I want us to build an ECR plasma deposition machine for research fabs and optics houses. They put thin oxide and nitride films on 200 mm wafers and can't have silane on site, so the silicon has to come from a solid target. The operator sets in a cassette of 12 and the machine does the rest under vacuum. Film thickness within 3 % across the wafer, wafer up to 250 °C, and nothing may touch more than its outer 4 mm. Base pressure where we deposit: under 5e-5 Pa. If water or vacuum fails, or somebody opens the deposition chamber, microwave, RF and heater must drop out.

It stands in a bay of 1.5 x 3 m and must stay under 2.6 m, also when open for cleaning. There's a 1 m aisle on its right, seen from the loading side. One person has to open it alone; there's no crane. It comes in by a goods lift that takes 1.5 t and loads 1.7 m long, 1.5 m wide and 2.5 m high. Site gives 200 V three-phase, air at 0.5 MPa and water at 0.4 MPa. Power racks and backing pumps stand in the service corridor and aren't yours; pumps and gauges come with standard ISO-F and KF flanges.

We'd sell about 10 a year, and I'd like each to cost us no more than 350,000 euros to build. We have a normal equipment maker's shop and the usual suppliers around it: foundries, sheet metal and welding, machining large and small, forging, extrusions, plastics moulding and printing, glass and ceramics, coil winders, plating and polishing.

## Design

## What the brief turns into

- **Air load.** Vacuum puts 0.1013 MPa on every wall. On the chamber lid's 720 mm seal that is π/4 × 0.72² × 101,325 = 41 kN, so air holds the lid shut and it needs no clamps.
- **Gas.** 100 sccm is 169 Pa·L/s. A 1,300 L/s turbo pump holds that at 169/1,300 = 0.13 Pa before duct losses. ECR plasmas usually run at 0.01 to 1 Pa, so even twice that would do.
- **Resonance.** At 2.45 GHz electrons resonate at 2.45/28 = 0.0875 T.
- **Delivery.** The lift takes 1.7 m, but lock, robot and deposition chamber in line need more. The machine must part in two.

## Choices that set the layout

| Question | Chosen | Rejected, and why |
|---|---|---|
| Frame | Two frames, joined by three M12 screws | One frame: 2.67 m long, will not enter the lift |
| Reaching 12 slots | Cassette rises and sinks past a 49 mm slit | Robot with a vertical axis: slit 220 mm taller, air load on its gate about 7 kN instead of 1.4 kN |
| Source direction | From below, 30° off the wafer's axis, wafer turning | On the axis: each radius always sees the same part of the beam, so turning evens nothing radially |
| Microwave entry | Two windows facing across the source | One window on the axis: all of it faces the target and gets coated |
| Field | Two electromagnets | Permanent magnets: no current or water, but the resonance zone cannot be shifted by a supply |
| Opening the chamber | Screw hoist, then swing by hand | Hinged lid: about 180 kg × 9.81 × 0.42 m = 740 N·m to start, and the 540 mm drive tower ends on its side |

## Moving a wafer without a vertical robot axis

Twelve slots at 20 mm pitch need 11 × 20 = 220 mm, and 15 mm more to set a wafer down on the blade. The lift works over 235 mm and has 245 mm between buffers. A ball screw drives it in air; a welded bellows seals its shaft.

The robot has two 225 mm links. Toothed belts of 64:32 and 24:48 keep the blade on a straight line. It reaches 760 mm. Drawn in, elbow and blade tip sweep about 270 mm radius, so the transfer chamber gets a 285 mm one.

Wafers travel face down. Cassette, blade and holder carry them on 194 mm ledges. In the widest pocket, 201 mm, a wafer can shift 0.5 mm, so contact reaches 3.5 mm inward.

Each slit gate leaves its seat squarely by 3 mm, then sinks 60 mm, so its O-ring never slides. With the far side vented, air pushes the gate off with 248 × 57 × 0.1013 = 1.4 kN. The bought actuator holds it with 4 kN.

## Plasma, target and field

The source flange is 330 mm from the wafer's centre. At 30° the wafer's near and far edges are 280 and 380 mm away along the source axis. The film comes from the target, whose middle is 60 mm nearer and 100 × cos 30° = 86.6 mm to the side of either edge, so √(220² + 86.6²) = 236 and √(320² + 86.6²) = 332 mm away. By the inverse square, and because film reaches the far edge at a flatter angle, one edge would get about (332/236)³ = 2.8 times the other's film, so the holder must turn; it does 20 rpm. That does not even out everything: at the edge r² = 82,900 + 27,000 cos φ, and the mean of (270/r)³ over a turn is 0.92 of the centre's film.

The target is a silicon ring, 125 mm bore and 40 mm high, bonded into a water-cooled copper ring. Shields stand 6 mm from its ends and 8 mm round the copper, with lands that close the end gaps to 2 mm over the bond line.

Each magnet has two windings of 510 turns at 18 A: 2 × 510 × 18 = 18,360 ampere-turns. The foil is 44 × 0.125 mm, so 18/5.5 = 3.3 A/mm². That makes an estimated 1.1 kW per magnet, taken out by a cooled plate between its windings.

## Turning a hot wafer from outside

The holder hangs on a hollow shaft that carries the heater's leads. A magnetic fluid seal lets it turn; a bellows lets it sink up to 45 mm, and it meets the blade 35 mm down. The bellows pulls down with π/4 × 77.5² × 0.1013 = 480 N. A 50 mm cylinder at 0.5 MPa gives 980 N, which leaves 500 N, or 51 kg, for the moving mass, still to be added up.

## Opening by one person

The lid is 30 mm stainless plate. Without its centre hole it would see 1.24 × 0.1013 × (360/30)² = 18 MPa; the hole roughly doubles that.

A self-locking screw raises it 320 mm at 5 mm/s, in 64 s. The shutter then clears the chamber flange by about 40 mm, and a pillar has kept the lid from swinging until then. The load hangs 640 mm beyond the screw: 1,766 N × 640 mm = 1.13 kN·m, or about 28 MPa in the 120 x 80 x 6 arm at its screw hole. Four push and four pull bolts level the lid.

## Ten machines a year: materials and processes

Ten sets a year do not repay casting patterns, and cast walls can leak. Vacuum bodies are milled from solid or welded from plate.

| Pieces | Material | Process, and what it asks |
|---|---|---|
| Frames, mast, hoist arm | S235 | Sawn tube and cut plate, welded; seats machined afterwards |
| Load lock, deposition chamber | 304 | Plate and rolled shell, vacuum welds |
| Transfer chamber and lid, slit valves | 6061-T6 | Milled; inside corners take a cutter's radius |
| Arms, lift plates, motor plates | 6061-T6 | Milled from plate |
| Panels, covers, electrics plates | DC01, 304, DX51D | Laser cut, bent or rolled |
| Holder shaft | 17-4PH | Turned; magnetic, as the fluid seal needs |
| Blade; microwave windows and source liner | Alumina; quartz | Diamond-ground, plain outlines |
| Target; its cooling ring | Silicon; copper | Cored and ground; turned and brazed |
| Magnet yokes and jackets | S235 | Cut, turned or rolled, then nickel plated |

The cost aim also decides that both slit valves share one body design, that one gear motor type serves robot turn, robot reach, holder and shutter, and that most two-position motions use air.

**Bought:** turbo pumps, valves, gauges, magnetron, tuner, matcher, feedthroughs, gate actuators, screw jack, rails, bearings, motors and controls.

## Order of assembly

1. Weld, coat and level the frames; clean and leak-check the vacuum weldments.
2. Front frame: load lock, lift, door, pump; then first slit valve, transfer chamber, robot and second slit valve.
3. Rear frame: chamber and pump; plasma chamber with target; magnets, windows and waveguide one by one.
4. Build the rotary seal on the bench. Fit lid, holder, shutter, hoist, electrics, water and gas units; level the lid while it hangs.
5. Dock the frames, pipe, wire, helium-test, teach the robot, close the covers.

## Check against the brief

| Target | Verdict |
|---|---|
| 12 wafers of 200 mm | Met: 12 slots with 200.5 mm seats |
| Contact within 4 mm of the rim | Met: 3.5 mm at worst |
| Thickness within 3 %; wafer at 250 °C | Thickness: missed by estimate, with 8 % less film at the edge; the source's tilt or distance must change, or a shaped mask be added, before a test. Heat: to be tested; the heater is 1 kW |
| Base pressure under 5e-5 Pa | To be tested |
| Shut-off on lost water, lost vacuum or open lid | Provided by one hard-wired interlock board; to be tested |
| Bay 1.5 x 3 m | Met with the loading door shut: 1.33 x 2.67 m over buttons, knob and handle. Missed with it open: 3.11 m long, so the door swings out of the bay |
| Under 2.6 m when open | Met: 2.32 m with the lid up |
| 1 m aisle at the right | Met: the swung lid reaches 0.87 m past the panel |
| One person, no crane | Provided; hand force to be tested |
| Lift: 1.7 x 1.5 x 2.5 m | Met: the larger half is 1.52 x 1.33 x 2.21 m |
| Lift: 1.5 t | To be weighed: about 1.2 t estimated for the larger half, 1.8 t for the whole |
| Site air, water and 200 V supply | Used as given; the flow that 0.4 MPa drives through the three cooling loops must be worked out |
| 350,000 euros | Not costed; served by shared parts, no patterns and air drives. The parts list must be priced before release |
| No silane; standard flanges | Met: solid silicon target; ISO-F 160 and 250, KF25 and KF40 |
| Runs by itself from the cassette on | Drives and sequencer provided; the full cycle is to be tested |

**Weak spots still open:**

- The forearm's lowest screw passes the slit's lower edge by under 4 mm, so the arm's sag and bearing play must be worked out against that, and the robot taught with care.
- The field's shape along the source is only estimated and must be measured.
- The hoist post tilts slightly under the lid, which is why the lid is levelled hanging; how far it tilts over the whole swing is still to be calculated.

Every outer panel of the rear frame but the front one presses an interlock switch, and taking it off drops microwave, RF and heater. With screws alone, the RF matcher would stay live behind an open right panel. The front panel has only screws, as it cannot come off while the frames are docked.

The open loading door stands 0.11 m out of the front of your bay, and the model has no other way for it to open: can that strip of floor stay free, or must we work one out?

design.py (build123d, millimetres) builds the pieces and their assembly, and ends with product, the parts list, where each made piece names the folder of its shop programs. Its other words: bodies: what moves as one, the first standing still; joins: how the copies of a body hold; joints: a tree, each at 0 in the pose drawn; stops: copies that meet at the end of a range; couples: gears, screws, belts and cables; springs: their two ends; order: each copy with the way it comes from, and how far; show: about six seconds of the product at work; yearly: how many are made in a year; spec: the ratings, loads, sizes and flows of such a product; drives: what moves each axis; tools: tool points with their payload; unit: two parts of one bought reducer or screw; harnesses: wires and cables with their ends, holds and runs, cut to length. Part 1 of 11:

FILE: design.py
"""ECR plasma deposition system for 200 mm wafers: load lock, transfer chamber and one process module in line."""

from functools import cache, partial
from itertools import count
from math import acos, asin, atan2, cos, degrees, dist, pi, radians, sin, tan

from build123d import *


# ---- Standard parts ----
PORT_THREAD, FACE_SEAL = 13.16, 14.3  # G1/4; 9/16-18 of the 1/4 face seal
PITCH = {3: 0.5, 4: 0.7, 5: 0.8, 6: 1, 8: 1.25, 10: 1.5, 12: 1.75, PORT_THREAD: 1.337, FACE_SEAL: 1.411, 16: 2, 18: 1, 20: 2.5, 22: 1, 25: 1.5, 30: 1.5}
CLEAR = {3: 3.4, 4: 4.5, 5: 5.5, 6: 6.6, 8: 9, 10: 11, 12: 13.5}
CAP_HEAD = {3: 5.5, 4: 7, 5: 8.5, 6: 10, 8: 13, 10: 16, 12: 18}
BUTTON_HEAD = {3: 5.7, 4: 7.6, 5: 9.5, 6: 10.5}
KEY = {3: 2.5, 4: 3, 5: 4, 6: 5, 8: 6, 10: 8, 12: 10}
BEARING = {"6801": (12, 14.9, 21, 5), "6201": (12, 18.4, 32, 10), "6902": (15, 19.2, 28, 7), "6006": (30, 38, 55, 13), "6020": (100, 115.9, 150, 24)}  # bore, inner ring, outside, width
M8_GRIP = 11  # under the sunk head of an M8 x 25
GROOVE_DEPTH, GROOVE_WIDTH = 0.76, 1.3  # of the cord: 24% squeeze
DOVETAIL_FLOOR = {4: 7, 5: 8, 7: 12}  # by the cord
TIGHT, PLAY, LEAD_IN, FLAT, VENT_D = 0.02, 0.04, 0.5, 1, 2  # press fit, running fit, their chamfers, flats under set screws, vents of blind holes in vacuum
KF = {25: (40, 26.2, 28, 24), 40: (55, 41.2, 42, 38)}  # ISO 2861: outside, recess, tube, bore
KF_RIM, KF_RECESS, KF_TAPER, RING_WEB, RING_LIP = 3, 2.5, 15, 3.9, 2
KF_LEG = {25: 50, 40: 65}  # angle valves, axis to face
KF_WELD_FLANGE, KF_BELLOWS, PIPE_WALL, PIPE_BEND = 20, 80, 2, 2  # bends: radius in diameters
PIPE_CLAMP_H, PIPE_CLAMP_SCREWS = 30, {25: 45, 40: 60}  # DIN 3015-2: height of a half, distance of its M8 screws
ISO_F = {160: (225, 153, 200, 8, 150), 250: (335, 261, 310, 12, 250)}  # ISO 1609: outside, recess, bolt circle, bolts, bore
ISO_T, ISO_RECESS = 16, 4.5
GATE_VALVE = {160: (70, 200, 165), 250: (80, 300, 265)}  # face to face, bonnet width, stroke
TURBO = {160: (172, 230, 125, 25), 250: (280, 330, 185, 40)}  # case, height, axis to foreline face, foreline size
FORELINE_UP, POPPET_STROKE, VALVE_WALL = 35, 10, 12
RAIL = {15: (15, 24, 34, 57, 26, 26, 4), 20: (17.5, 30, 44, 77, 32, 36, 5)}  # rail height, overall height, block width, length, holes across, along, screw
RAIL_PITCH = 60
MOTOR_W, MOTOR_LENGTH, MOTOR_PILOT, MOTOR_CIRCLE, MOTOR_SHAFT = 60, 125, 50, 70, 12
MOTOR_SLOT = 6
PULLEY_D, PULLEY_HUB, PULLEY_FACE, BELT_W, BELT_T = 38.2, 10, 12, 10, 2  # 24 teeth of 5 mm pitch
SHEET, PILLAR_FLATS, DRILL_POINT = 1.5, (10, 24), 118
WAFER_D, WAFER_T, WAFER_RIM = 200, 0.725, 3  # SEMI M1; cassette, blade and holder touch the rim only
SLIT_W, SLIT_H = 239, 49  # the 236 x 46 slit for 200 mm wafers, with room for its round corners
PILLAR_D, PILLAR_THREAD = 14, 6
M12_NUT, M20_NUT = (12, 18, 10.8), (20, 30, 18)  # ISO 4032: thread, flats, height
WELD_PLAY, GLASS_PLAY, SLIP = 0.2, 0.6, 0.1  # round a tube in its weld socket, a glass in its seat, a cover or ring on its register
GLASS_FLOAT = 0.3

# ---- The wafer's path ----
WAFER_Z, SLIT_Z = 1200, 1188
CASSETTE_Y, ROBOT_Y, CHAMBER_Y = 215, 770, 1530

# ---- Front frame ----
POST, POST_WALL = 50, 4
FRAME_HALF, FRAME_LENGTH, FRAME_TOP = 330, 1120, 820
BEAM_W, BEAM_H, BEAM_WALL, BEAM_Z, BEAM_CAP = 175, 50, 5, 75, 3
BEAM_X, BEAM_TOP = FRAME_HALF - BEAM_W / 2, BEAM_Z + BEAM_H
LEFT_POST_X, INNER_POST_X, RIGHT_POST_X = -305, 187, 275
FRONT_POST_Y, MID_POST_Y, REAR_POST_Y = 25, 640, 1095
SHORT_RAIL_Z = 685
BASE_TIE_Y = (450, REAR_POST_Y)
DOCK_Z, DOCK_BOSS_D, DOCK_BOSS_H, DOCK_HOLE, DOCK_ACCESS, DOCK_FOOT_X = (155, 740), 36, 22, 14.5, 20, 115  # the rear posts are screwed to the cabinet
DOCKS = [(LEFT_POST_X, DOCK_Z[0]), *[(RIGHT_POST_X, z) for z in DOCK_Z]]
FRONT_CASTER = (BEAM_Z, 60, 48, 22, (76, 96), (60, 80))  # height, wheel, width, trail, plate, holes
CASTER_X, CASTER_INSET = 265, 55
FOOT_BAR_T, FOOT_Y, FOOT_X = 25, 85, 95
FOOT_BLOCK_W, FOOT_BLOCK_H, FOOT_BLOCK_OFFSET = 85, 62, 12
FOOT_BLOCK_SCREWS = (-20, 40)  # outward from the foot
TREAD_W, TREAD_LENGTH, TREAD_T, TREAD_SCREW_Y = 106, 600, 3, (140, 440)
LUG_Y, HOOK_Y = 45, 330
HOOK_D, HOOK_STEM, HOOK_R, HOOK_ANGLE, HOOK_TIP = 6, 55, 12, 150, 14
TABLE_T, TABLE_LEFT, TABLE_RIGHT = 16, -283, 263
TABLE_TOP = FRAME_TOP + TABLE_T
TABLE_WINDOWS = ((-155, 155, 32, 400), (-200, 200, 690, 1066))
TABLE_CABLE_Y, DOOR_CABLE, TABLE_EYES = 720, (-246, 450), [(-120, 470), (120, 470), (-120, 590), (120, 590)]
TABLE_WINDOW_R, TABLE_CABLE_D, DOOR_CABLE_D = 20, 44, 32
LUG_OUTLINE, LUG_T, LUG_EYE, LUG_EYE_D = [(0, 0), (12, 0), (20, 30), (20, 60), (12, 70), (0, 70)], 8, (10, 48), 9
TREAD_OFFSET, TREAD_SLOT = 3, 90
STATION, STATION_Z, STATION_EAR_T, STATION_SCREWS = (44, 140, 70), 520, 4, [(0, -78), (0, 78)]  # the front unit's I/O station

# ---- Door surround ----
JAMB_W, SURROUND_DEEP, SURROUND_WALL, SURROUND_TOP, JAMB_FOOT_Z = 20, 40, 2, 1600, 744
SILL_H, SILL_WALL, SILL_SCREW_X = 40, 3, 130

# ---- Load lock ----
LOCK_FRONT, LOCK_BACK, LOCK_HALF, LOCK_TOP = 40, 390, 205, 1550
LOCK_WALL, LOCK_BACK_T, LOCK_PLATE_T = 15, 20, 25
LOCK_FLANGE_HALF, LOCK_FLANGE_TOP = 256, 1574
LOCK_FLOOR_Z = TABLE_TOP + LOCK_PLATE_T
LOCK_SIDE_W, LOCK_SIDE_H = LOCK_BACK - LOCK_BACK_T - LOCK_FRONT - LOCK_PLATE_T, LOCK_TOP - LOCK_WALL - LOCK_FLOOR_Z
LOCK_SIDE_Y = LOCK_FRONT + LOCK_PLATE_T + LOCK_SIDE_W / 2
LOCK_OPENING = (360, 610)
LOCK_SCREW_X, LOCK_SCREW_Y = 232, (160, 360)
LOCK_PUMP_Y, NOZZLE_D, NOZZLE_H, NOZZLE_SPIGOT = 278, 159, 75, 5
LOCK_GAUGE, LOCK_GAUGE_Z, VACUUM_GAUGE = (124, 115), 795, (48, 100)
LOCK_EYE_X = 150  # lifting eyes, on the lock and on its door
LOCK_OPENING_R = 25
LOCK_TAP = {"neck": 16, "eye": 16, "bracket": 10, "slit valve": 15}  # depths of blind threads, which keep out of the vacuum

# ---- Door ----
DOOR_W, DOOR_H, DOOR_T, DOOR_R, DOOR_Z, DOOR_SWING = 432, 672, 25, 8, 1215, 95
DOOR_SEAL = (390, 640, 40, 5)
DOOR_FACE = LOCK_FRONT - DOOR_T
WINDOW_Z, WINDOW_FRAME, WINDOW_FRAME_T, WINDOW_FRAME_R = 1060, (84, 308), 4, 30
WINDOW_SLOT, WINDOW_SLOT_UP, WINDOW_EYE, WINDOW_EYE_UP = (46, 210, 10), 20, 36, -115
PANE, PANE_T, PANE_R, PANE_SEAL = (64, 286), 10, 18, (55, 276, 14, 3)
WINDOW_SCREW_X, WINDOW_SCREW_PITCH = 37, 76
HINGE_X, HINGE_Y, HINGE_UP, PIN_D, PIN_FLAT, PIN_HOLE, SILL_HOLE = 238, 20, 225, 15, 10, 20, 24
HINGE_Z = (DOOR_Z - HINGE_UP, DOOR_Z + HINGE_UP)
LEAF_REACH, LEAF_H, KNUCKLE_D = 114, 106, 34
DOOR_FLOAT, LEAF_HOLE = 1.3, 10.2  # the leaves shut the door on its free O-ring; the air then presses it home along the screws' shoulders
LEAF_BACK = DOOR_FACE - HINGE_Y - DOOR_FLOAT
SHOULDER_D, SHOULDER_LENGTH, SHOULDER_THREAD, SHOULDER_SEAT = 10, 16, 13, 3  # ISO 7379, M8
LEAF_SCREW_X, LEAF_SCREW_UP = (-100, -72, -44), 40  # from the hinge
HINGE_BLOCK_H, HINGE_BLOCK_SCREWS, HINGE_BLOCK_TAP, KNUCKLE_SCREW_UP = 64, (23, 40), 13.5, 43
HINGE_SEAT_Z, HINGE_SHIM_D, HINGE_SHIM_T = HINGE_BLOCK_H / 2 - BEARING["6902"][3], 19, 1.2  # each leaf stands on a shim on the inner ring of its block's bearing
RING_RELIEF_D, RING_RELIEF = 24, 0.3  # under that ring
PIN_PLAY, PIN_WAIST_D = 0.02, 14  # the pins push through their bearings; the drive pin touches the actuator's pinion in its hub only
FORK, FORK_R = (KNUCKLE_D + 14, HINGE_BLOCK_H + 2 * HINGE_SHIM_T), 6.5
FLAG_Z, FLAG_W, FLAG_H = (935, 1370), 22, 26
KNOB = (-200, 1200)
DOOR_SWITCH_LENGTH, DOOR_SWITCH_PITCH = 55, 1  # M12 x 1, IEC 60947-5-2
ACTUATOR_H, ACTUATOR_HUB, ACTUATOR_SCREWS = 82, 14, [(-14, 45), (14, 45), (-14, 100), (14, 100)]
DRIVE_PIN_Z = FRAME_TOP - ACTUATOR_H - ACTUATOR_HUB
PIN_WAIST = [z - HINGE_Z[0] for z in (FRAME_TOP - ACTUATOR_H, TABLE_TOP + SILL_H)]
SOLENOID_Z, SOLENOID_SCREW_UP, SOLENOID_VALVES, SOLENOID_PITCH = 712, 41, 6, 11
DOOR_CHAMFER, DOOR_EDGE_Y, FLAG_T = 5, -10, 18
DOOR_TAP = {"window": 10, "leaf": 18, "knob": 14, "flag": 11, "eye": 14}  # depths

# ---- Roughing and vent valves, right of the load lock ----
STACK_X, STACK_Y, ROUGH_Z, VENT_Z, VENT_X = 354, 300, 1358, 1460, 380
VENT_LEG = 70
TRAP_D, TRAP_H, TRAP_FLANGE_D, TRAP_SEAT, TRAP_CIRCLE = 114, 304, 142, 81, 129  # seat: from its upper face down to the underside of its flange
TRAP_TOP = ROUGH_Z - KF_LEG[25] - RING_WEB
TRAP_BRACKET_T, TRAP_BRACKET_LEG, TRAP_BRACKET_SCREWS = 4, 65, [(-50, -45), (50, -45)]
ISOLATION_BODY_X, ISOLATION_OUTLET = 18, (70, -140)  # the outlet's y and z from the inlet
ROUGHING_TURN = (595, 660)  # y and z of the roughing line's run under the table
LOCK_FORELINE_ANGLE, FORELINE_RUN, MAIN_FORELINE_RUN, FORELINE_OVERHANG = 52, 380, 470, 60
FORELINE_BRANCH, BRANCH_SEAT = 165, 13  # on the main foreline, for the bypass hose: along its run, over its axis
LOCK_STUB = VENT_X - VENT_LEG - RING_WEB - LOCK_HALF

LIFT_Y, LIFT_STROKE, LIFT_LEAD = 100, 245, 5
LIFT_OVERRUN = 5  # from the first and the last slot's working height to the buffers; each limit switch trips half way
LIFT_COVER_W, LIFT_COVER_DEEP, LIFT_COVER_Z, LIFT_COVER_TOP = 288, 160, 100, 660
NECK_D, NECK_BORE, NECK_FLANGE_D, NECK_FLANGE_T, NECK_CIRCLE, NECK_FOOT_CIRCLE = 95, 72, 124, 12, 110, 84
LIFT_BELLOWS, LIFT_SEAL = (59, 39), (60, 3)
NECK_TOP = TABLE_TOP - NECK_FLANGE_T
LIFT_HEAD_Z, LIFT_HEAD_T, LIFT_FOOT_Z, LIFT_FOOT_T = 640, 15, 195, 20  # the faces that look at each other
LIFT_PLATE_Y, LIFT_HEAD_BORE, SUNK_SLOT_W = (-92, 56), 68, 10
LIFT_GRIP = {"plate": 8.5, "carriage": 13}  # under sunk heads
SPINE_W, SPINE_T, SPINE_FACE, SPINE_SCREW_X = 200, 15, -70, (-65, 0, 65)
LIFT_RAIL_X, LIFT_RAIL_LENGTH, LIFT_BLOCK_DOWN = 50, 430, (103, 45)
LIFT_MIDDLE = (LIFT_HEAD_Z + LIFT_FOOT_Z) / 2
LIFT_CARRIAGE_Z, LIFT_CARRIAGE_H, LIFT_CARRIAGE_T, LIFT_SHELF_T = 380, 135, 10, 24
LIFT_CARRIAGE_X, LIFT_SHELF = (-70, 112), (-40, 38)  # the shelf's free corner
BALL_SCREW, BALL_SCREW_D, BALL_NUT_D, BALL_NUT_CIRCLE = (85, 10), 16, 28, 38
LIFT_MOTOR = (-80, 10)
LIFT_PULLEY_Z = LIFT_FOOT_Z - LIFT_FOOT_T - 2
LIFT_BUFFERS = ((0, -41), (55, -25))
LIFT_SHAFT_D, LIFT_SHAFT_FOOT_D, LIFT_SHAFT_FOOT_T, LIFT_SHAFT_CIRCLE, PLATFORM_CIRCLE = 30, 64, 14, 46, 18
LIFT_COVER_SCREW_Y = (-30, 35)
LIFT_GUARD_Z, LIFT_GUARD_SCREW_X, LIFT_GROMMETS = 132, 118, [(LIFT_MOTOR[0], 432), (120, 480)]
LIFT_SENSOR_X, LIFT_SENSOR_H, LIFT_SENSOR_SCREWS = 88, 22, [(-7, -10), (7, -10)]
LIFT_SENSOR_Z = (LIFT_CARRIAGE_Z - LIFT_CARRIAGE_H + LIFT_OVERRUN / 2, 370, LIFT_CARRIAGE_Z + LIFT_STROKE - LIFT_OVERRUN / 2)  # lower limit, home, upper limit
LIFT_TAP = {"carriage": 9, "platform": 14, "neck": 14, "cover": 12, "spine": 16}  # depths
LIFT_BEARING_LIP_D, NECK_SLOT = 26, NECK_D + 3

# ---- Cassette ----
PLATFORM_Z, PLATFORM_T, CASSETTE_PIN_X = 925, 15, 60
CASSETTE_Z = PLATFORM_Z + PLATFORM_T
CASSETTE_PLATE_T, CASSETTE_HALF, CASSETTE_FRONT, CASSETTE_BACK = 8, 113, -112, 50
SLOTS, SLOT_PITCH, FIRST_SLOT_Z, SLOT_H = 12, 20, 970, 14
WAFER_SEAT, WAFER_SEAT_DEEP = WAFER_D + 0.5, 2  # a seat with a 45 degree lead-in centres each wafer
COMB_H, COMB_LENGTH, COMB_TIP, COMB_ROOT, COMB_THREAD = 264, 90, 88, WAFER_SEAT / 2 + WAFER_SEAT_DEEP + SLIP, 12
COMB_SCREW_X, COMB_SCREW_Y, STOP_BARS, STOP_BAR_D = 107, 30, [(-50, -95), (50, -95)], 12
WAFERS_WAITING = 2
PLATFORM_HALF, PLATFORM_NOSE, PLATFORM_R, CASSETTE_PIN_D, COMB_VENT_Z = 90, 22, 15, 6, 10.5

# ---- Slit valves; origin in the middle of the slit, the seat toward -y. ----
SLIT_R, SLIT_VALVE_T, SLIT_STROKE = 6.5, 70, 60
SLIT_BODY_HALF, SLIT_EAR_HALF, SLIT_EAR_T, SLIT_BODY_TOP, SLIT_BODY_BOTTOM = 154, 185, 12, 55, -124
SLIT_POCKET, SLIT_POCKET_R, SLIT_POCKET_Z, BONNET_Z = (270, 136), 10.5, -31, -35
SEAT_Y, GATE_LIFT_OFF = -16, 3  # the gate leaves its seat squarely, and only then sinks
GATE_W, GATE_H, GATE_BACK, GATE_R = 260, 70, 12, 10
GATE_RODS, GATE_ROD_D, GATE_SPIGOT_D, GATE_SPIGOT_H = [(-65, -2), (65, -2)], 24, 16, 45
GATE_ROD_TOP, GATE_ROD_TAP = GATE_SPIGOT_H - SLIT_BODY_BOTTOM - GATE_H / 2, 22  # from the drive's flange
SEAT_SCREWS, BONNET_SCREWS = (340, 40), (340, 140)
SEAT_SIDE_SEAL, BONNET_SEAL, GATE_SEAL, SLIT_DRIVE_SEAL = (256, 66, 18, 4), (286, 154, 18, 4), (248, 57, 12, 4), (279, 41, 9, 3)
GATE_SLOT, GATE_SLOT_TOP = (270, 32), -88  # the gate comes out downward on its drive, with the chambers in place
SLIT_DRIVE, SLIT_DRIVE_FLANGE, SLIT_DRIVE_TAP = (220, 44, 125), (300, 68, 10), 13
SLIT_DRIVE_SCREWS = [(x, y) for x in (-120, 0, 120) for y in (-28, 28)]
SLIT_SLIDE, SLIT_CROSSHEAD = (200, 36, -55, -15), (170, 26, -45, -25)  # inside the drive: width, depth, underside, top

# ---- Transfer chamber ----
TRANSFER_HALF, TRANSFER_FACET, TRANSFER_BORE = 310, 190, 570
TRANSFER_Z, TRANSFER_H, TRANSFER_FLOOR_T = 1070, 175, 30
TRANSFER_LID_T, TRANSFER_SEAL, TRANSFER_LID_CIRCLE = 25, (590, 5), 640
TRANSFER_LEGS = (450, 470)
TRANSFER_PUMP, TRANSFER_GAUGE, TRANSFER_STUB = (80, 180), (150, -150), 45
TRANSFER_ROUGHING, TRANSFER_VENT = (175, -65), (250, 15)
SIGHT_CIRCLE, SIGHTS, SIGHT_BORE, SIGHT_GLASS_D, SIGHT_GLASS_T = 380, 2, 50, 70, 8
SIGHT_RING_D, SIGHT_RING_T, SIGHT_SCREW_CIRCLE, SIGHT_SEAL = 95, 14, 83, (60, 3)
SENSOR_PLATE_T, WAFER_SENSOR_D, WAFER_SENSOR_H = 3, 18, 50
TRANSFER_LEG_D, TRANSFER_LEG_THREAD, FEEDTHROUGH_HOLE = 40, 12, 60
TRANSFER_TAP = {"lid": 20, "slit valve": 18, "feedthrough": 18, "leg": 24, "pillar": 13, "sight": 12, "eye": 18}  # depths

# ---- Robot: two links and a blade, kept on a straight line by toothed belts. ----
LINK, BLADE_REACH, HOME_ANGLE = 225, 360, -26
SUN_TEETH, ELBOW_TEETH, ELBOW_PULLEY_TEETH, WRIST_TEETH = 64, 32, 24, 48
TOOTH_PITCH, PITCH_LINE, TOOTH_GAP_D, TOOTH_GAP_DEEP = 3, 0.38, 2, 1.2  # 3M, ISO 13050
SUN_D, ELBOW_D, ELBOW_PULLEY_D, WRIST_D = (round(teeth * TOOTH_PITCH / pi - 2 * PITCH_LINE, 2) for teeth in (SUN_TEETH, ELBOW_TEETH, ELBOW_PULLEY_TEETH, WRIST_TEETH))
ARM_BELT_W, ARM_BELT_T, ARM_BELT_UP = 8, 1.2, 6.5  # above the link's floor
IDLER_D, IDLER_SLOT = 16, 15.5  # a flanged idler on each belt's back guides and tensions it
UPPER_IDLER, FOREARM_IDLER = (LINK / 2, 17), (LINK / 2, 9.6)  # where belts of 597 and 561 are taut
UPPER_ARM_Z, UPPER_ARM_W, UPPER_ARM_H, UPPER_ARM_FLOOR, UPPER_LID_T = 1120, 84, 33, 8, 8
FOREARM_Z, FOREARM_W, FOREARM_H, FOREARM_FLOOR, FOREARM_LID_T = 1170, 66, 21, 5, 2
ARM_WALL, ELBOW_SCREW_UP, ELBOW_SCREW_TURN = 9, 8.5, 90
ARM_LID_SCREW_X = {UPPER_ARM_W: (45, 112, 180), FOREARM_W: (45, 180)}
ELBOW_HUB_Z, WRIST_HUB_Z, BLADE_Z = 1133, 1177, 1196
ELBOW_FLANGE_D, ELBOW_CIRCLE, ELBOW_POST_CIRCLE, WRIST_CIRCLE, POST_SHOULDER_D = 44, 36, 26, 34, 14.5
ELBOW_FLAT = [FOREARM_Z + ELBOW_SCREW_UP + up - UPPER_ARM_Z for up in (-4, 4)]
BLADE_W, BLADE_T, BLADE_LEAD_IN = 60, 6, 1.5
BLADE_EYE_D, BLADE_EYE_Y = 20, round(SIGHT_CIRCLE / 2 - 2 * LINK * sin(radians(HOME_ANGLE)))  # the wafer sensors look through the empty blade when it is drawn in
OUTER_SHAFT_D, OUTER_SHAFT_CIRCLE, INNER_SHAFT_D, INNER_SHAFT_CIRCLE = 50, 36, 20, 11
OUTER_SHAFT = (-125, UPPER_ARM_Z + UPPER_ARM_FLOOR + 1 - TRANSFER_Z)  # its ends, from the chamber's underside
INNER_SHAFT = (-170, UPPER_ARM_Z + UPPER_ARM_H - TRANSFER_Z)
FEEDTHROUGH_CIRCLE, FEEDTHROUGH_FLANGE_T, FEEDTHROUGH_SEAL = 110, 16, (80, 4)
TURRET_PULLEY_D, TURRET_PULLEY_H = 95.5, 14  # 60 teeth
CUP_D, CUP_BORE, CUP_H, CUP_FLOOR, CUP_CIRCLE, MOTOR_PLATE_T = 100, 82, 66, 4, 91, 8
TURN_MOTOR_X, TURN_PILLARS = -139.6, (80, 80)  # the centres of a 495 belt
TURN_PLATE, TURN_GUARD_H, TURN_GUARD_LAP, CUP_GAP, TURN_GUARD_TAP = (258, 131), 154, 3, 2, 10  # the motor's plate is the guard's floor, the chamber its roof
TURN_PLATE_X = (TURN_PLATE[1] - TURN_PLATE[0]) / 2 - TURN_MOTOR_X  # its middle, from the motor
COUPLING_D, COUPLING_H = 32, 34
SUN_H, POST_FOOT_D, POST_FOOT_T, ELBOW_FLANGE_T, ELBOW_NECK_H, ELBOW_NECK_HOLE = 20, 36, 5, 7, 5.5, 18
SUN_FACE, ELBOW_FACE, ELBOW_PULLEY_FACE, WRIST_FACE = (5, 14), (0, 10), (11, FOREARM_H - 0.5), (4, 13)  # where the teeth lie
SUN_NECK_D, WRIST_NECK_D = 50, 34
CUP_WINDOW_D, MOTOR_PLATE_RIM, MOTOR_PLATE_R, BLADE_TIP, BLADE_R = 36, 9, 8, 6, 8
ROBOT_TAP = {"cup": 11, "upper arm": 12, "forearm": 9, "wrist": 12, "blade": 9}  # depths

# ---- Process cabinet: L-shaped, with a wing at the right rear ----
CAB_LEFT, CAB_RIGHT, WING_RIGHT = -560, 330, 700
CAB_FRONT, WING_FRONT, CAB_BACK = 1155, 1850, 2620
CAB_Z, DECK_TOP, DECK_T, TUBE, TUBE_WALL = 110, 1000, 16, 80, 4
CAB_FLOOR, CAB_RAIL_Z = CAB_Z + TUBE, DECK_TOP - DECK_T - TUBE
CAB_W, CAB_FULL_W, WING_W = CAB_RIGHT - CAB_LEFT, WING_RIGHT - CAB_LEFT, WING_RIGHT - CAB_RIGHT
PANEL_SCREW_Z, PANEL_RETURN = (247, 870), 15
REAR_CASTER = (CAB_Z, 92, 44, 20, (74, 92), (58, 76))
CAB_FOOT_INSET, CAB_CASTER_INSET, FOOT_BOSS_D, FOOT_BOSS_H = 48, 160, 40, 20
SOURCE_WINDOW = (-440, 130, -205, 205)
SHELF, SHELF_T = (-540, 680, 2310, 2530), 6
DECK_EYES, DECK_CABLES = [(-440, 1275), (90, 1260), (-440, 2500), (580, 1970)], {"gauges": (-430, 1780), "lid": (228, 2310)}
TRAY_X, TRAY_W, TRAY_H, TRAY_T, TRAY_LAP, TRAY_SCREW_X, TRAY_LANE, TRAY_SLOT_PITCH, TRAY_SLOTS = -60, 200, 25, 2, 40, 75, 50, 150, 7
TRAY_Y, FRONT_WINDOW, FRONT_WINDOW_Z = (CAB_FRONT + TUBE + SHELF[2]) / 2, (170, 80), 225
UTILITY_T, UTILITY_SCREWS, MANIFOLD_SCREWS = 3, [(0, -12), (0, 12)], [(-10, 0), (30, 0)]
UTILITY_HOLE, MANIFOLD_HOLE, FLOW_SOCKET_HOLE = 22, 16, 14  # the first passes an R1/2 fitting
FILTER, MANIFOLD, STOP_COCK, REGULATOR, FLOW_SWITCH = (423, 422), (442, 571), (428, 508), (529, 470), (593, 342)
UTILITY_PORTS = {FILTER: [(22, 14), (22, -14)], STOP_COCK: [(0, -28), (0, 28)], REGULATOR: [(-20, 0), (20, 0)], FLOW_SWITCH: [(0, -38), (0, 38)],
                 MANIFOLD: [(x, y) for y in (-11, 11) for x in (-20, 0, 20, 40)]}  # from behind the panel
MANIFOLD_SIZE, GALLERY_D, GALLERY_Z, HOSE_CONNECTOR_H, FLOW_SOCKET = (112, 46, 40), 11.8, 26, 50, (-12, 0)
MANIFOLD_END, MANIFOLD_TAP = 8, {"screw": 12, "plug": 15, "port": 10}  # the galleries' end wall; depths
PLUG_SHANK, PLUG_HEAD = 12, (19, 5)  # ISO 1179-2, G1/4
LOOP_RETURNS, LOOP_SWITCH_D, LOOP_SWITCH_H, LOOP_REED = UTILITY_PORTS[MANIFOLD][4:7], 17, 50, (10, 16, 26)  # a flow switch in each loop's return; its clip-on reed housing
FOOT_THREAD, SOURCE_WINDOW_R, DECK_PUMP_HOLE, DECK_CABLE_D = 20, 40, 350, 40
TRAY_SLOT, TRAY_RELIEF, TRAY_TONGUE = (12, 30), 20, 180
AIR_SLOT, AIR_SLOT_PITCH, PANEL_VENT_Z, PANEL_VENT_ROWS = (80, 8), (100, 20), (180, 700), 4

# ---- Electrics, behind the rear panel; x from the plate's middle, z from its foot. ----
ELECTRICS_X, ELECTRICS_Y, ELECTRICS_W, ELECTRICS_H, ELECTRICS_T = 190, 2400, 840, 690, 3
ELECTRICS_SCREWS, ELECTRICS_WINDOWS, ELECTRICS_WINDOW_Z = [(-400, 30), (-160, 30), (160, 30), (400, 30)], ((-392, -20), (20, 392)), (30, 110)
UPPER_ROW_Z, LOWER_ROW_Z, EARTH_SCREWS, EARTH_WASHER_T, STRIP_PITCH, STRIP_WAYS = 530, 235, [(-395, 500), (350, 480)], 0.7, 3.5, 40
IO_SOCKET = (64, 12, 12)  # D-sub, 44 poles
BOND_X = 12  # the earth wire from the cabinet to the front frame
RAIL_UNITS = {  # x of each copy, width, height, depth, terminals in a row, lever
    "Main breaker": ([-325], 75, 100, 70, 3, False), "Branch breaker": ([-225, -150], 54, 90, 70, 3, True), "Safety contactor": ([-75], 48, 85, 90, 4, False),
    "Heater cut-out": ([0], 48, 100, 110, 4, False), "Heater relay": ([75], 36, 100, 100, 3, False), "Power supply": ([150], 60, 125, 115, 4, False)}
PLATE_UNITS = {"Servo drive": ([-325, 200], 145, 160, 130), "Sequencer": ([25], 180, 90, 85)}
UNIT_SCREW_INSET, DRIVE_AXES, DRIVE_AXIS_PITCH, BUS_PORT, BUS_PORTS_X, BUS_PORT_Y = 15, 3, 50, (14, 13.5, 3), 45, -25
DIN_W, DIN_H, DIN_LENGTH, SHORT_DIN_LENGTH, SUPPLY_TERMINALS_X, FIELD_TERMINALS_X = 35, 7.5, 760, 130, 275, 350  # IEC 60715 top hat rail
WIREWAY, WIREWAY_Z, WIREWAY_SLOT_PITCH, WIREWAY_SCREW_X = (800, 40, 60), (395, 660), 25, (-290, 290)
BOARD, BOARD_T, BOARD_R, BOARD_HOLES, BOARD_X, BOARD_UP = (160, 100), 1.6, 3, [(x, y) for x in (-74, 0, 74) for y in (-44, 44)], -160, 10
CONNECTOR_X, CONNECTOR_PLATE, CONNECTOR_T, CONNECTOR_Y, CONNECTOR_SCREW_X = -360, (220, 200), 3, 2610, 80
CONNECTORS = [(x, z) for z in (-50, -105, -160) for x in (-70, 0, 70)]  # under the rear top rail
COUPLER_D, COUPLER_HOLE, COUPLER_LENGTH, MAINS_D = 25, 25.5, 10, 14
TERMINAL_UP, TERMINAL_ROW = 30, (20, 5.2, 48)  # the wires' height over the plate; terminals, pitch, length
STOP_BUTTONS, STOP_BUTTON_HOLE, STOP_BUTTON_DEEP = {"Left": (500, 700), "Wing": (95, 700)}, 22.3, 45  # on the panels beside the source and the hoist
STOP_BOX, STOP_BOX_SIZE, STOP_BOX_EAR_T, STOP_BOX_SCREWS = (110, 1180), (68, 50), 4, [(-41, 0), (41, 0)]  # on the load lock, beside its door
BREAKER_SHAFT, HANDLE_HUB, CABLE_LANE = 6, 20, 100  # the lane lets the rear panel off its cables
ELECTRICS_FOOT, ELECTRICS_WINDOW_R, CONNECTOR_LIP, BOARD_HOLE_D = 60, 15, 50, 3.2
ELECTRICS_LIP, PLATE_LUG, PLATE_LUG_END, PLATE_SLOT = 25, (30, 10), 15, 12  # its folded top edge is screwed, through slots, to two lugs under the deck
PLATE_LUG_SCREWS = [(x, 665) for x in (-410, 410)]
PANEL_SWITCH, PANEL_SWITCH_SCREWS, PANEL_SWITCH_INSET, PLUNGER_D = (30, 32, 16), [(-10, 0), (10, 0)], 28, 8  # under the top rails, behind the service panels; the right panel's stands on the base rail
PANEL_SWITCH_X = {"Left": 237.5, "Rear": 90, "Wing": 20, "Utility": -15, "Right": 187.5}  # from the panel's middle

# ---- Gas box; inside ----
GAS_BOX_W, GAS_BOX_DEEP, GAS_BOX_H, GAS_BOX_T, GAS_PLINTH_T, GAS_RETURN = 370, 220, 712, 2, 8, 20
GAS_BOX_SCREWS, GAS_PANEL_Y, GAS_PANEL_T = [(-130, 75), (130, 75), (-130, 165), (130, 165)], 31, 3
GAS_LINES, MFC_Z, MFC_LENGTH, GAS_VALVE_LENGTH, GAS_AXIS = (-20, 40, 100), 330, 124, 70, 12.7
MFC_FOOT, MFC_FOOT_T, MFC_SCREWS = (56, 76), 4, [(-22, -30), (22, 30)]  # screwed on from the cover's side
GAS_UNIT_Y = GAS_PANEL_Y + MFC_FOOT_T
GAS_HOLES, GAS_SOLENOID = [(-50, 110), (40, 110)], (-95, 200)  # for cables, for hoses
GAS_TUBE_D, GAS_BORE, GLAND_LENGTH, FACE_SEAL_THREAD, BULKHEAD_REACH, GAS_STUB = 6.35, 4.6, 20, 10, 24, 35
GAS_TOP = MFC_Z + MFC_LENGTH / 2 + GAS_VALVE_LENGTH
EXHAUST, EXHAUST_D, EXHAUST_H = (-110, 130), 76, 30
GAS_PLINTH, GAS_PLINTH_WINDOW, GAS_BOX_RELIEF, BULKHEAD_HOLE = (-165, 165, 10, 200), (-90, 90, 60, 170), 5, 15
GAS_PANEL_W, GAS_PANEL_H, GAS_PANEL_TOE, GAS_COVER_PITCH, GAS_VENTS = 300, 560, 185, 440, (2, 3, 80)  # vents: columns, rows, height

CHAMBER_Z, CHAMBER_FLOOR_T, CHAMBER_D, CHAMBER_WALL, SHELL_H = 1060, 20, 700, 6, 320
CHAMBER_BORE, SHELL_Z = CHAMBER_D - 2 * CHAMBER_WALL, CHAMBER_Z + CHAMBER_FLOOR_T
LID_D, CHAMBER_FLANGE_T, LID_T, LID_SEAL = 780, 25, 30, (720, 7)
RIM_CHAMFER, EDGE_BREAK = 1, 0.3  # where hands meet the chamber's turned plates, and the tops of its covers
LID_Z = SHELL_Z + SHELL_H + CHAMBER_FLANGE_T
LID_TOP = LID_Z + LID_T
CHAMBER_LEGS = (380, 520)
SLIT_PORT, SLIT_PORT_LENGTH, SLIT_FLANGE_T, SLIT_PORT_Y = (260, 70), 70, 16, ROBOT_Y + TRANSFER_HALF + SLIT_VALVE_T
DUCT_D, DUCT_WALL, DUCT_Z, DUCT_REACH, DUCT_FACE_Z = 267, 4, 1240, 600, 890
PORT_ANGLE, VIEWPORT_D, PORT_ROOT = 192, 70, 342
VIEWPORT, ION_PORT, MANOMETER_PORT = (500, 1337), (400, 1240), (PORT_ROOT + LOCK_STUB, 1145)  # radius of the face, height
ION_GAUGE, MANOMETER = (56, 92), (78, 98)
CHAMBER_STUB, DUCT_STUB_ROOT, DUCT_VENT_Z, BYPASS_HOLE, BYPASS_HOLE_D = 58, 128, 1140, (45, 2340), 50
GAS_INLETS, LID_EYE_CIRCLE = [(100, 120), (100, 165)], 660  # oxygen and nitrogen, through the floor
LID_SWITCH_X, LID_SWITCH_SIZE, SWITCH_TAB_T = -434, (82, 40, 66), 10
LID_PIN_R, LID_PIN_SEAT, LID_PILLAR_H = 378, 20, 300  # the pillar keeps the lid from swinging until the shutter is clear of the chamber
LID_PIN_D, LID_PIN_ANGLE, LID_PIN_HOLE = 16, 150, 20  # the lid itself never touches it
LID_GUIDE, LID_GUIDE_T, LID_GUIDE_SCREWS = (60, 28), 12, [(-22, 0), (22, 0)]
LID_GUIDE_SLOT = (LID_PIN_D + 6, LID_PIN_D + 0.3)  # along the hoist's arm, so that its sag puts no load on the pillar
CHAMBER_FLOOR_D, CHAMBER_LEG_D, WALL_LINER_D, SLIT_FLANGE_H, DUCT_ROOT, FLANGE_EYE_Z = 720, 60, 680, 90, 300, 10
VIEWPORT_FLANGE_T, VIEWPORT_BORE, SWITCH_TAB = 14, 62, (-45, 55, -25, 25)
CHAMBER_TAP = {"leg": 28, "flange eye": 20, "holder": 18, "lid eye": 22, "shutter": 14, "hoist": 20, "switch key": 10, "guide": 11}  # depths

# ---- ECR source; z along its axis, from its flange toward the wafer. ----
PROCESS_Z, SOURCE_TILT, SOURCE_DISTANCE = 1235, 30, 330
SOURCE_FLANGE_T, SOURCE_SEAL, ARGON_SEAT, ARGON_BORE = 20, (280, 5), 166, 8
PLASMA_BORE, PLASMA_D, PLASMA_DEEP, PLASMA_FLOOR_T = 150, 180, 150, 15
NOZZLE_LENGTH = SOURCE_DISTANCE - (PROCESS_Z - SHELL_Z) / cos(radians(SOURCE_TILT)) - SOURCE_FLANGE_T
LINER_D, LINER_WALL = PLASMA_BORE - 1, 3
WAIST_D, WAIST_Z, JACKET_PORTS = 160, (-145, -34), [(84, 0), (-84, 0)]  # inlet on the low side, outlet on the high one
WATER_ELBOW_UP, WATER_ELBOW_LEG = 14, 22
BAFFLE_T, BAFFLE_LENGTH, BAFFLE_ANGLE = 3, 107, 5  # to each side of the outlet
COIL_D, COIL_BORE, COIL_H, COIL_Z = 360, 200, 100, (-145, -385)
COIL_TURNS, COIL_AMPS = 510, 18  # of each of four windings; 184 mT at the windows, falling to the resonance, 87.5 mT, at z = -45 in the liner
COIL_FOIL = (44, 0.125)  # as wide as the winding, on polyimide film: every turn has its edge on the cooling plate
THERMOSTAT_R, THERMOSTAT_D, THERMOSTAT_H, THERMOSTAT_STUD = 160, 16, 12, 6  # on each clamp plate, beside the leads
COOLING_PLATE_T, COOLING_TUBE_D, COOLING_TUBE_WALL, COOLING_BEND, COIL_PLAY = 10, 8, 1, 16, 0.4
COOLING_LOOP, COOLING_ENDS = (135, 56), (205, 12)  # a corner of its octagon; one of its ends
WINDING_H, COOLING_Z = (COIL_H - COOLING_PLATE_T) / 2, COOLING_PLATE_T - COOLING_TUBE_D / 2
POLE_PIECE_D, POLE_PIECE_H, LIFTING_EYE_D = 100, 115, 14
YOKE_D, YOKE_T, TIE_CIRCLE, JACKET_T, JACKET_GAP = 380, 10, 410, 8, 15  # the gap in degrees
GUIDE_W, GUIDE_H, GUIDE_WALL = 86.4, 43.2, 2  # WR340
GUIDE_R, DEEP_GUIDE_R = 3.5, 6.5  # its corners where it is milled
GUIDE_FLANGE, GUIDE_FLANGE_T = (138, 95), 10  # CPR340
GUIDE_SCREWS = [(x, y) for x in (-34.1, 0, 34.1) for y in (-38.1, 38.1)]  # its holes along the broad walls
FEED_SCREWS = GUIDE_SCREWS + [(x, y) for x in (-59.5, 59.5) for y in (-17.1, 17.1)]  # all ten, where a bought unit joins
WINDOW_BLOCK_HALF, WINDOW_BLOCK_H, WINDOW_BLOCK_SCREWS, WINDOW_BLOCK_GRIP = 55, 100, (120, 56), 26
BRANCH_Z = -PLASMA_DEEP - PLASMA_FLOOR_T - WINDOW_BLOCK_H / 2
BRANCH_HALF, BRANCH_CORNER, TEE_Z, FEED_Z, FEED_LENGTH = 240, 40, -450, -570, 80
BRANCH_LEG = BRANCH_HALF - BRANCH_CORNER - WINDOW_BLOCK_HALF - GUIDE_FLANGE_T
GUIDE_CUTS = {  # length, and the mitre at each end
    "Branch leg": (BRANCH_LEG, 0, 22.5), "Branch corner": (BRANCH_CORNER / cos(pi / 4), 22.5, 22.5), "Branch side": (BRANCH_Z - TEE_Z - 2 * BRANCH_CORNER, 22.5, 22.5),
    "Tee bar": (2 * (WINDOW_BLOCK_HALF - GUIDE_FLANGE_T), 0, 0), "Tee stem": (TEE_Z - FEED_Z - GUIDE_H / 2 - GUIDE_WALL, 45, 0), "Feed guide": (FEED_LENGTH, 0, 45)}
QUARTZ, QUARTZ_T, QUARTZ_R, GUIDE_SEAL = (104, 61), 10, 10, (95, 52, 8, 3)
TUNER_LENGTH, ISOLATOR_LENGTH, MAGNETRON_LENGTH = 280, 160, 260
FLEX_LENGTH, FLEX_RIBS, FLEX_PITCH = 200, 13, 10  # a flexible guide takes up the offset between the chamber's weldment and the cabinet's
MAGNETRON_BASE, MAGNETRON_MIDDLE, MAGNETRON_SCREWS, STAND_SCREWS = -50, 155, (110, 140), [(-70, -70), (-70, 70), (-30, -70), (-30, 70)]
STAND_EDGE, STAND_T, STAND_SLOT, MAGNETRON_TAP = 125, 6, 12, 16  # the foot's slots set the length of the line
TARGET_BORE, TARGET_D, TARGET_H, TARGET_Z, TARGET_GAP = 125, 141, 40, 40, 6
BACKING_D, SHIELD_D, SHIELD_BORE, SHIELD_MOUTH, SHIELD_T, SHIELD_CIRCLE = 190, 236, 206, 120, 4, 222
DARK_SPACE, SHIELD_LAND = 2, (161, 139)  # lands over the bond line and the copper leave too narrow a gap for plasma
RF_PORT_R, RF_ROD_D, RF_HEAD, RF_SEAT_R = 185, 12, (34, 62), 83.5
RF_NOSE_PLAY, RF_NOSE_BORE, RF_LAND_R = 0.5, 12.2, 94
RF_KEY_D, RF_KEY_HOLE, RF_KEY_LENGTH, RF_KEY_OFFSET = 3, 3.2, 5, 3.5  # a pin on its nose lets the stem home only with its ports along the channel
STEM_SOCKET_D, STEM_SOCKET_BORE, STEM_SOCKET_H, STEM_SOCKET_FLOOR, STEM_SPIGOT = 22, 16, 23, 2, (16, 2.9)  # brazed on a spot face of the sleeve
STEM_SEAL_R, STEM_VENT_R, STEM_VENT_D, STEM_VENT_Z, STEM_BAND_R = (100, 108), 104, 1.5, -30, (111.5, 114.5)  # two O-rings, the leak groove between them, the contact band
RF_STEM, STEM_SEAL = RF_PORT_R + RING_WEB - RF_SEAT_R - RF_NOSE_PLAY, (15, 2)
SHIELD_SLOT = (STEM_SOCKET_D + 2 * TARGET_GAP, STEM_SOCKET_D + TARGET_H + 4 * TARGET_GAP)  # centred on the outer shield's foot
SLEEVE_T, SLEEVE_H, CHANNEL = 4, 34, (7, 10)  # the water channel in the backing ring: depth, width
MATCHER, MATCHER_Z, MATCHER_SCREWS, MATCHER_PLATE_T, PROCESS_SOLENOID_Y = (220, 300, 170), 715, (160, 240), 4, 200
TIE_EAR_W, TIE_SPACER, YOKE_BORE, ARGON_FLAT, WATER_JACKET_T, JACKET_PORT_D = 32, (24, 13), 190, (60, 10), 3, 7
INSULATOR_BORE, INSULATOR_LIP, INSULATOR_PLAY, UPPER_SHIELD_BORE, BRAZE_PLAY, BOND_PLAY = 165, 4, 0.3, 130, 0.06, 0.2
STAND_W, STAND_FOOT, STAND_SEAT = 180, 100, 175
SOURCE_TAP = {"shield": 13, "block": 11, "guide": 14}  # depths

HOLDER_COVER_D, HOLDER_COVER_H, COVER_WINDOW, COVER_WINDOW_Z = 390, 540, (78, 150), 247
COVER_PANE_T, COVER_PANE_ANGLE = 2, 30
SHUTTER_X, SHUTTER_COVER_D, SHUTTER_COVER_H = -282, 166, 438
HOLDER_BASE_TURN = 22.5  # its screws stand clear of the cylinder, the guides and the cables
COVER_NOTCH, HOLDER_NOTCH_ANGLE = (30, 50), 135  # open below, so that the covers lift off their cables
HOLDER_STROKE, HOLDER_BASE_T, HOLDER_BASE_CIRCLE, HOLDER_BASE_SEAL = 45, 20, 340, (110, 5)
HOLDER_BELLOWS, HOLDER_BELLOWS_H = (90, 65), 150
SEAL_FLANGE_D, SEAL_FLANGE_T, SEAL_CIRCLE, SEAL_FLANGE_SEAL = 130, 15, 112, (80, 4)
SEAL_Z = HOLDER_BASE_T + HOLDER_BELLOWS_H + SEAL_FLANGE_T
SEAL_D, SEAL_LIP, SEAL_SPACER_H, POLE_H, MAGNET_H, SEAL_CAP_T, SEAL_CAP_CIRCLE = 80, 10, 5, 18, 10, 6, 68
SEAL_H = SEAL_LIP + 2 * (BEARING["6006"][3] + SEAL_SPACER_H + POLE_H) + MAGNET_H
FLUID_GAP, POLE_GROOVE, POLE_GAPS, POLE_SEAL_Z = 0.1, 1.5, [(z - 0.75, z + 0.75) for z in range(3, POLE_H, 3)], (POLE_H / 2 - 1.35, POLE_H / 2 + 1.35)
SEAL_MIDDLE = SEAL_Z + (SEAL_LIP + SEAL_H) / 2
HOLDER_CARRIAGE_T = 20
HOLDER_CARRIAGE_TOP = SEAL_Z + SEAL_FLANGE_T + HOLDER_CARRIAGE_T
GUIDE_POST_X, GUIDE_SHAFT_D, BUSH_CIRCLE, BUSH_FLANGE_T = 105, 30, 60, 10  # stiff enough for the cylinder, which stands beside the axis
HOLDER_CYLINDER, HOLDER_CYLINDER_H, HOLDER_CYLINDER_SCREWS = (0, 100), 110, (50, 50)
SPIN_MOTOR, SPIN_PILLAR_H, SPIN_PULLEY_D = (0, -113.4), 70, 76.4  # the centres of a 410 belt; 48 teeth
SPIN_PULLEY_Z = HOLDER_CARRIAGE_TOP + SPIN_PILLAR_H + MOTOR_PLATE_T + 2
SHAFT_TOP, SHAFT_END_D, SHAFT_BORE, SHAFT_THREAD, LOCKNUT_THREAD, SLIP_RING_STAY, HEATER_CABLE = 335, 25, 16, 20, 15, (0, 68), (-72, 52)
HOLDER_D, HOLDER_H, HOLDER_LEDGE_T, HOLDER_DISC_T, HOLDER_CIRCLE, HOLDER_HUB_CIRCLE, HEATER_CIRCLE = 240, 59, 4, 8, 227, 50, 150
HEATER_STEM, SLIP_RING_STUD = 30, 15
HOLDER_RIM, HOLDER_GAP, HOLDER_WINDOW, HOLDER_WINDOW_R = HOLDER_LEDGE_T + 3, BLADE_W + 10, (WAFER_D + 10, 24), 10.5
HOLDER_TOP = PROCESS_Z - HOLDER_LEDGE_T + HOLDER_H - LID_TOP
SHUTTER_Z, SHUTTER_T, SHUTTER_ARM, SHUTTER_SWING, SHUTTER_BASE_T = 1150, 4, 242, 52, 12
SHUTTER_CIRCLE, SHUTTER_BASE_CIRCLE, SHUTTER_SEAL, SHUTTER_SHAFT_TOP = 66, 130, (40, 3), 130
MOTOR_PILLAR_H = TURRET_PULLEY_H + PULLEY_HUB + 2 - OUTER_SHAFT[0]
SEAL_BORE, SEAL_CAP_TAP, SHAFT_NECK_D, SHAFT_HUB_D, SHAFT_HUB_T, SLIP_RING_THREAD, SLIP_RING_UP = 48, 12, 36, 62, 10, 12, 10
WAFER_POCKET, HOLDER_BORE, HOLDER_TAP, HOLDER_VENT_DOWN, HOLDER_LEAD_IN = WAFER_D + 1, 214, 12, 10.5, 2
HOLDER_CARRIAGE_D, BALL_BUSH_D, HEATER_CABLE_D, COVER_TAP = 340, 45, 30, 12
SHUTTER_ARM_W, SHUTTER_BASE_BORE = 50, 80.2

HOIST_ANGLE, HOIST_REACH, HOIST_STROKE, HOIST_SWING, JACK_LEAD = 55, 850, 320, 90, 5
HOIST_BASE_T, HOIST_BASE_CIRCLE, SWING_STOP_R, POST_SEAT = 25, 160, 92, 30
INDEX, INDEX_PIN_D, INDEX_HOLE, INDEX_PULL = (-245, 40), 8, 8.5, 12  # a plunger in the mast's foot locks it to the deck at both ends of its swing
MAST_Z, MAST_TOP, MAST_W, MAST_WALL, MAST_PLATE_T = 1030, 2000, 150, 6, 30
MAST_FRONT, MAST_BACK, MAST_HALF, MAST_COVER_SCREW_X = -285, 105, 113, (-240, 60)
RAIL_PAD_T, HOIST_RAIL_Y, HOIST_RAIL_Z, HOIST_RAIL_LENGTH, HOIST_BLOCK_Z = 12, 42, 1630, 660, (1380, 1585)
HOIST_CARRIAGE_T, HOIST_CARRIAGE_Z = 20, (1340, 1635)
HOIST_CARRIAGE_X = -MAST_W / 2 - RAIL_PAD_T - RAIL[20][1]
HOIST_ARM_W, HOIST_ARM_H, HOIST_ARM_END, HOIST_PAD_T = 120, 80, -640, 20
HOIST_ARM_TOP = LID_TOP + HOIST_PAD_T + HOIST_ARM_H
LID_PAD_X, LID_PAD_SCREWS = -560, [(x, y) for x in (-60, 60) for y in (-76, 76)]
LEVEL_GAP, LID_PAD_HOLE, LEVEL_SCREWS = 2, 12, [(x, y) for x in (-30, 30) for y in (-76, 76)]

JACK, JACK_SCREWS, JACK_SCREW_D, JACK_NUT_D, JACK_NUT_CIRCLE = (-210, 25), (84, 84), 24, 40, 56
PEDESTAL_W, PEDESTAL_H, PEDESTAL_BORE, PEDESTAL_CHAMFER, JACK_W, JACK_H = 145, 105, 80, 12, 115, 100
TERMINAL_BOX_X, TERMINAL_BOX, TERMINAL_BOX_Z, TERMINAL_BOX_H, TERMINAL_FLOOR_T = -470, (350, 226), 1595, 380, 3
TERMINAL_PILLARS, TERMINAL_CAP_H, TERMINAL_CAP_TOP, TERMINAL_SCREWS = (260, 80), 57, 2003, [(-120, 1960), (120, 1960)]
TERMINAL_GLANDS, LID_TERMINALS = [(10, 88), (-70, 88)], (-30, -12)
HOIST_BASE_D, POST_SPIGOT_D, POST_SPIGOT_H, POST_COLLAR_D, POST_CAP_H, POST_CAP_CHAMFER = 215, 80, 18, 112, 30, 4
SWING_PIN_D, SWING_SLOT_DEEP, MAST_BEARING_LIP, RAIL_PAD_W, HOIST_CARRIAGE_W = 12, 14, 7, 130, 136
LID_PAD, NUT_PAD, ARM_SLOT, POST_CAP_GRIP = (160, 180), (80, 76), 132, 7.5
HOIST_TAP = {"post": 28, "cover": 14, "buffer": 16}  # depths

# ---- Cables and hoses ----
TIE_MOUNT_W, TIE_MOUNT_H, TIE_HOLE, TIE_HOLE_PITCH = 28, 7, 7, 14
SOCKET_H, GROMMET_HOLE, GROMMET_BORE = 8, 32, 26
AIR_MAIN_X, HOUSE_AIR_X, DRAIN_X = -144, 350, 400
TRUNK_X, TRUNK_D, TRUNK_TIE_Y = -246, 60, (400, 900)
AIR_TUBE_D, WATER_HOSE_D, HOSE_STRAIGHT = 6, 16, 28


# ======== Features ========
# A sketch square to X has the coordinates (y, z), one square to Y (x, z), one square to Z (x, y).
ADD, CUT = Mode.ADD, Mode.SUBTRACT
MIDDLE = [(0, 0)]
WAY = {"X": (1, 0, 0), "Y": (0, 1, 0), "Z": (0, 0, 1)}
UP, DOWN, LEFT, RIGHT, FRONT, REAR = (0, 0, 1), (0, 0, -1), (-1, 0, 0), (1, 0, 0), (0, -1, 0), (0, 1, 0)


def plane(axis, level):
    return {"X": Plane.YZ.offset(level), "Y": Plane.XZ.offset(-level), "Z": Plane.XY.offset(level)}[axis]


def point(axis, level, u, v):
    return {"X": (level, u, v), "Y": (u, level, v), "Z": (u, v, level)}[axis]


def polar(r, angle, centre=(0, 0)):
    return centre[0] + r * cos(radians(angle)), centre[1] + r * sin(radians(angle))


def circle(d, count, centre=(0, 0), start=None):
    """A bolt circle, straddling the axes unless a start angle is given."""
    return [polar(d / 2, (180 / count if start is None else start) + 360 * k / count, centre) for k in range(count)]


def grid(us, vs):
    return [(u, v) for u in us for v in vs]


def corners(w, h, centres=MIDDLE):
    return [(u + i * w / 2, v + j * h / 2) for u, v in centres for i in (-1, 1) for j in (-1, 1)]


def both(size):
    return -size, size


def row(pitch, count, middle=0):
    return [middle + pitch * (k - (count - 1) / 2) for k in range(count)]


def boss(d, start, end, at=MIDDLE, axis="Z", mode=ADD):
    with BuildSketch(plane(axis, start)) as sketch:
        with Locations(*at):
            Circle(d / 2)
    extrude(sketch.sketch, end - start, dir=WAY[axis], mode=mode)


def bore(d, start, end, at=MIDDLE, axis="Z"):
    boss(d, start, end, at, axis, CUT)


def pad(w, h, start, end, at=MIDDLE, axis="Z", r=0, mode=ADD):
    with BuildSketch(plane(axis, start)) as sketch:
        with Locations(*at):
            if 2 * r == min(w, h):
                SlotOverall(max(w, h), min(w, h), rotation=0 if w > h else 90)
            elif r:
                RectangleRounded(w, h, r)
            else:
                Rectangle(w, h)
    extrude(sketch.sketch, end - start, dir=WAY[axis], mode=mode)


def pocket(w, h, start, end, at=MIDDLE, axis="Z", r=0):
    pad(w, h, start, end, at, axis, r, CUT)


def block(x0, x1, y0, y1, z0, z1, r=0, mode=ADD):
    pad(x1 - x0, y1 - y0, z0, z1, [((x0 + x1) / 2, (y0 + y1) / 2)], r=r, mode=mode)


def prism(outline, start, end, axis="Z", mode=ADD):
    with BuildSketch(plane(axis, start)) as sketch:
        Polygon(*outline, align=None)
    extrude(sketch.sketch, end - start, dir=WAY[axis], mode=mode)


def hexagon(flats, start, end, mode=ADD):
    prism(circle(flats / cos(pi / 6), 6, start=0), start, end, mode=mode)
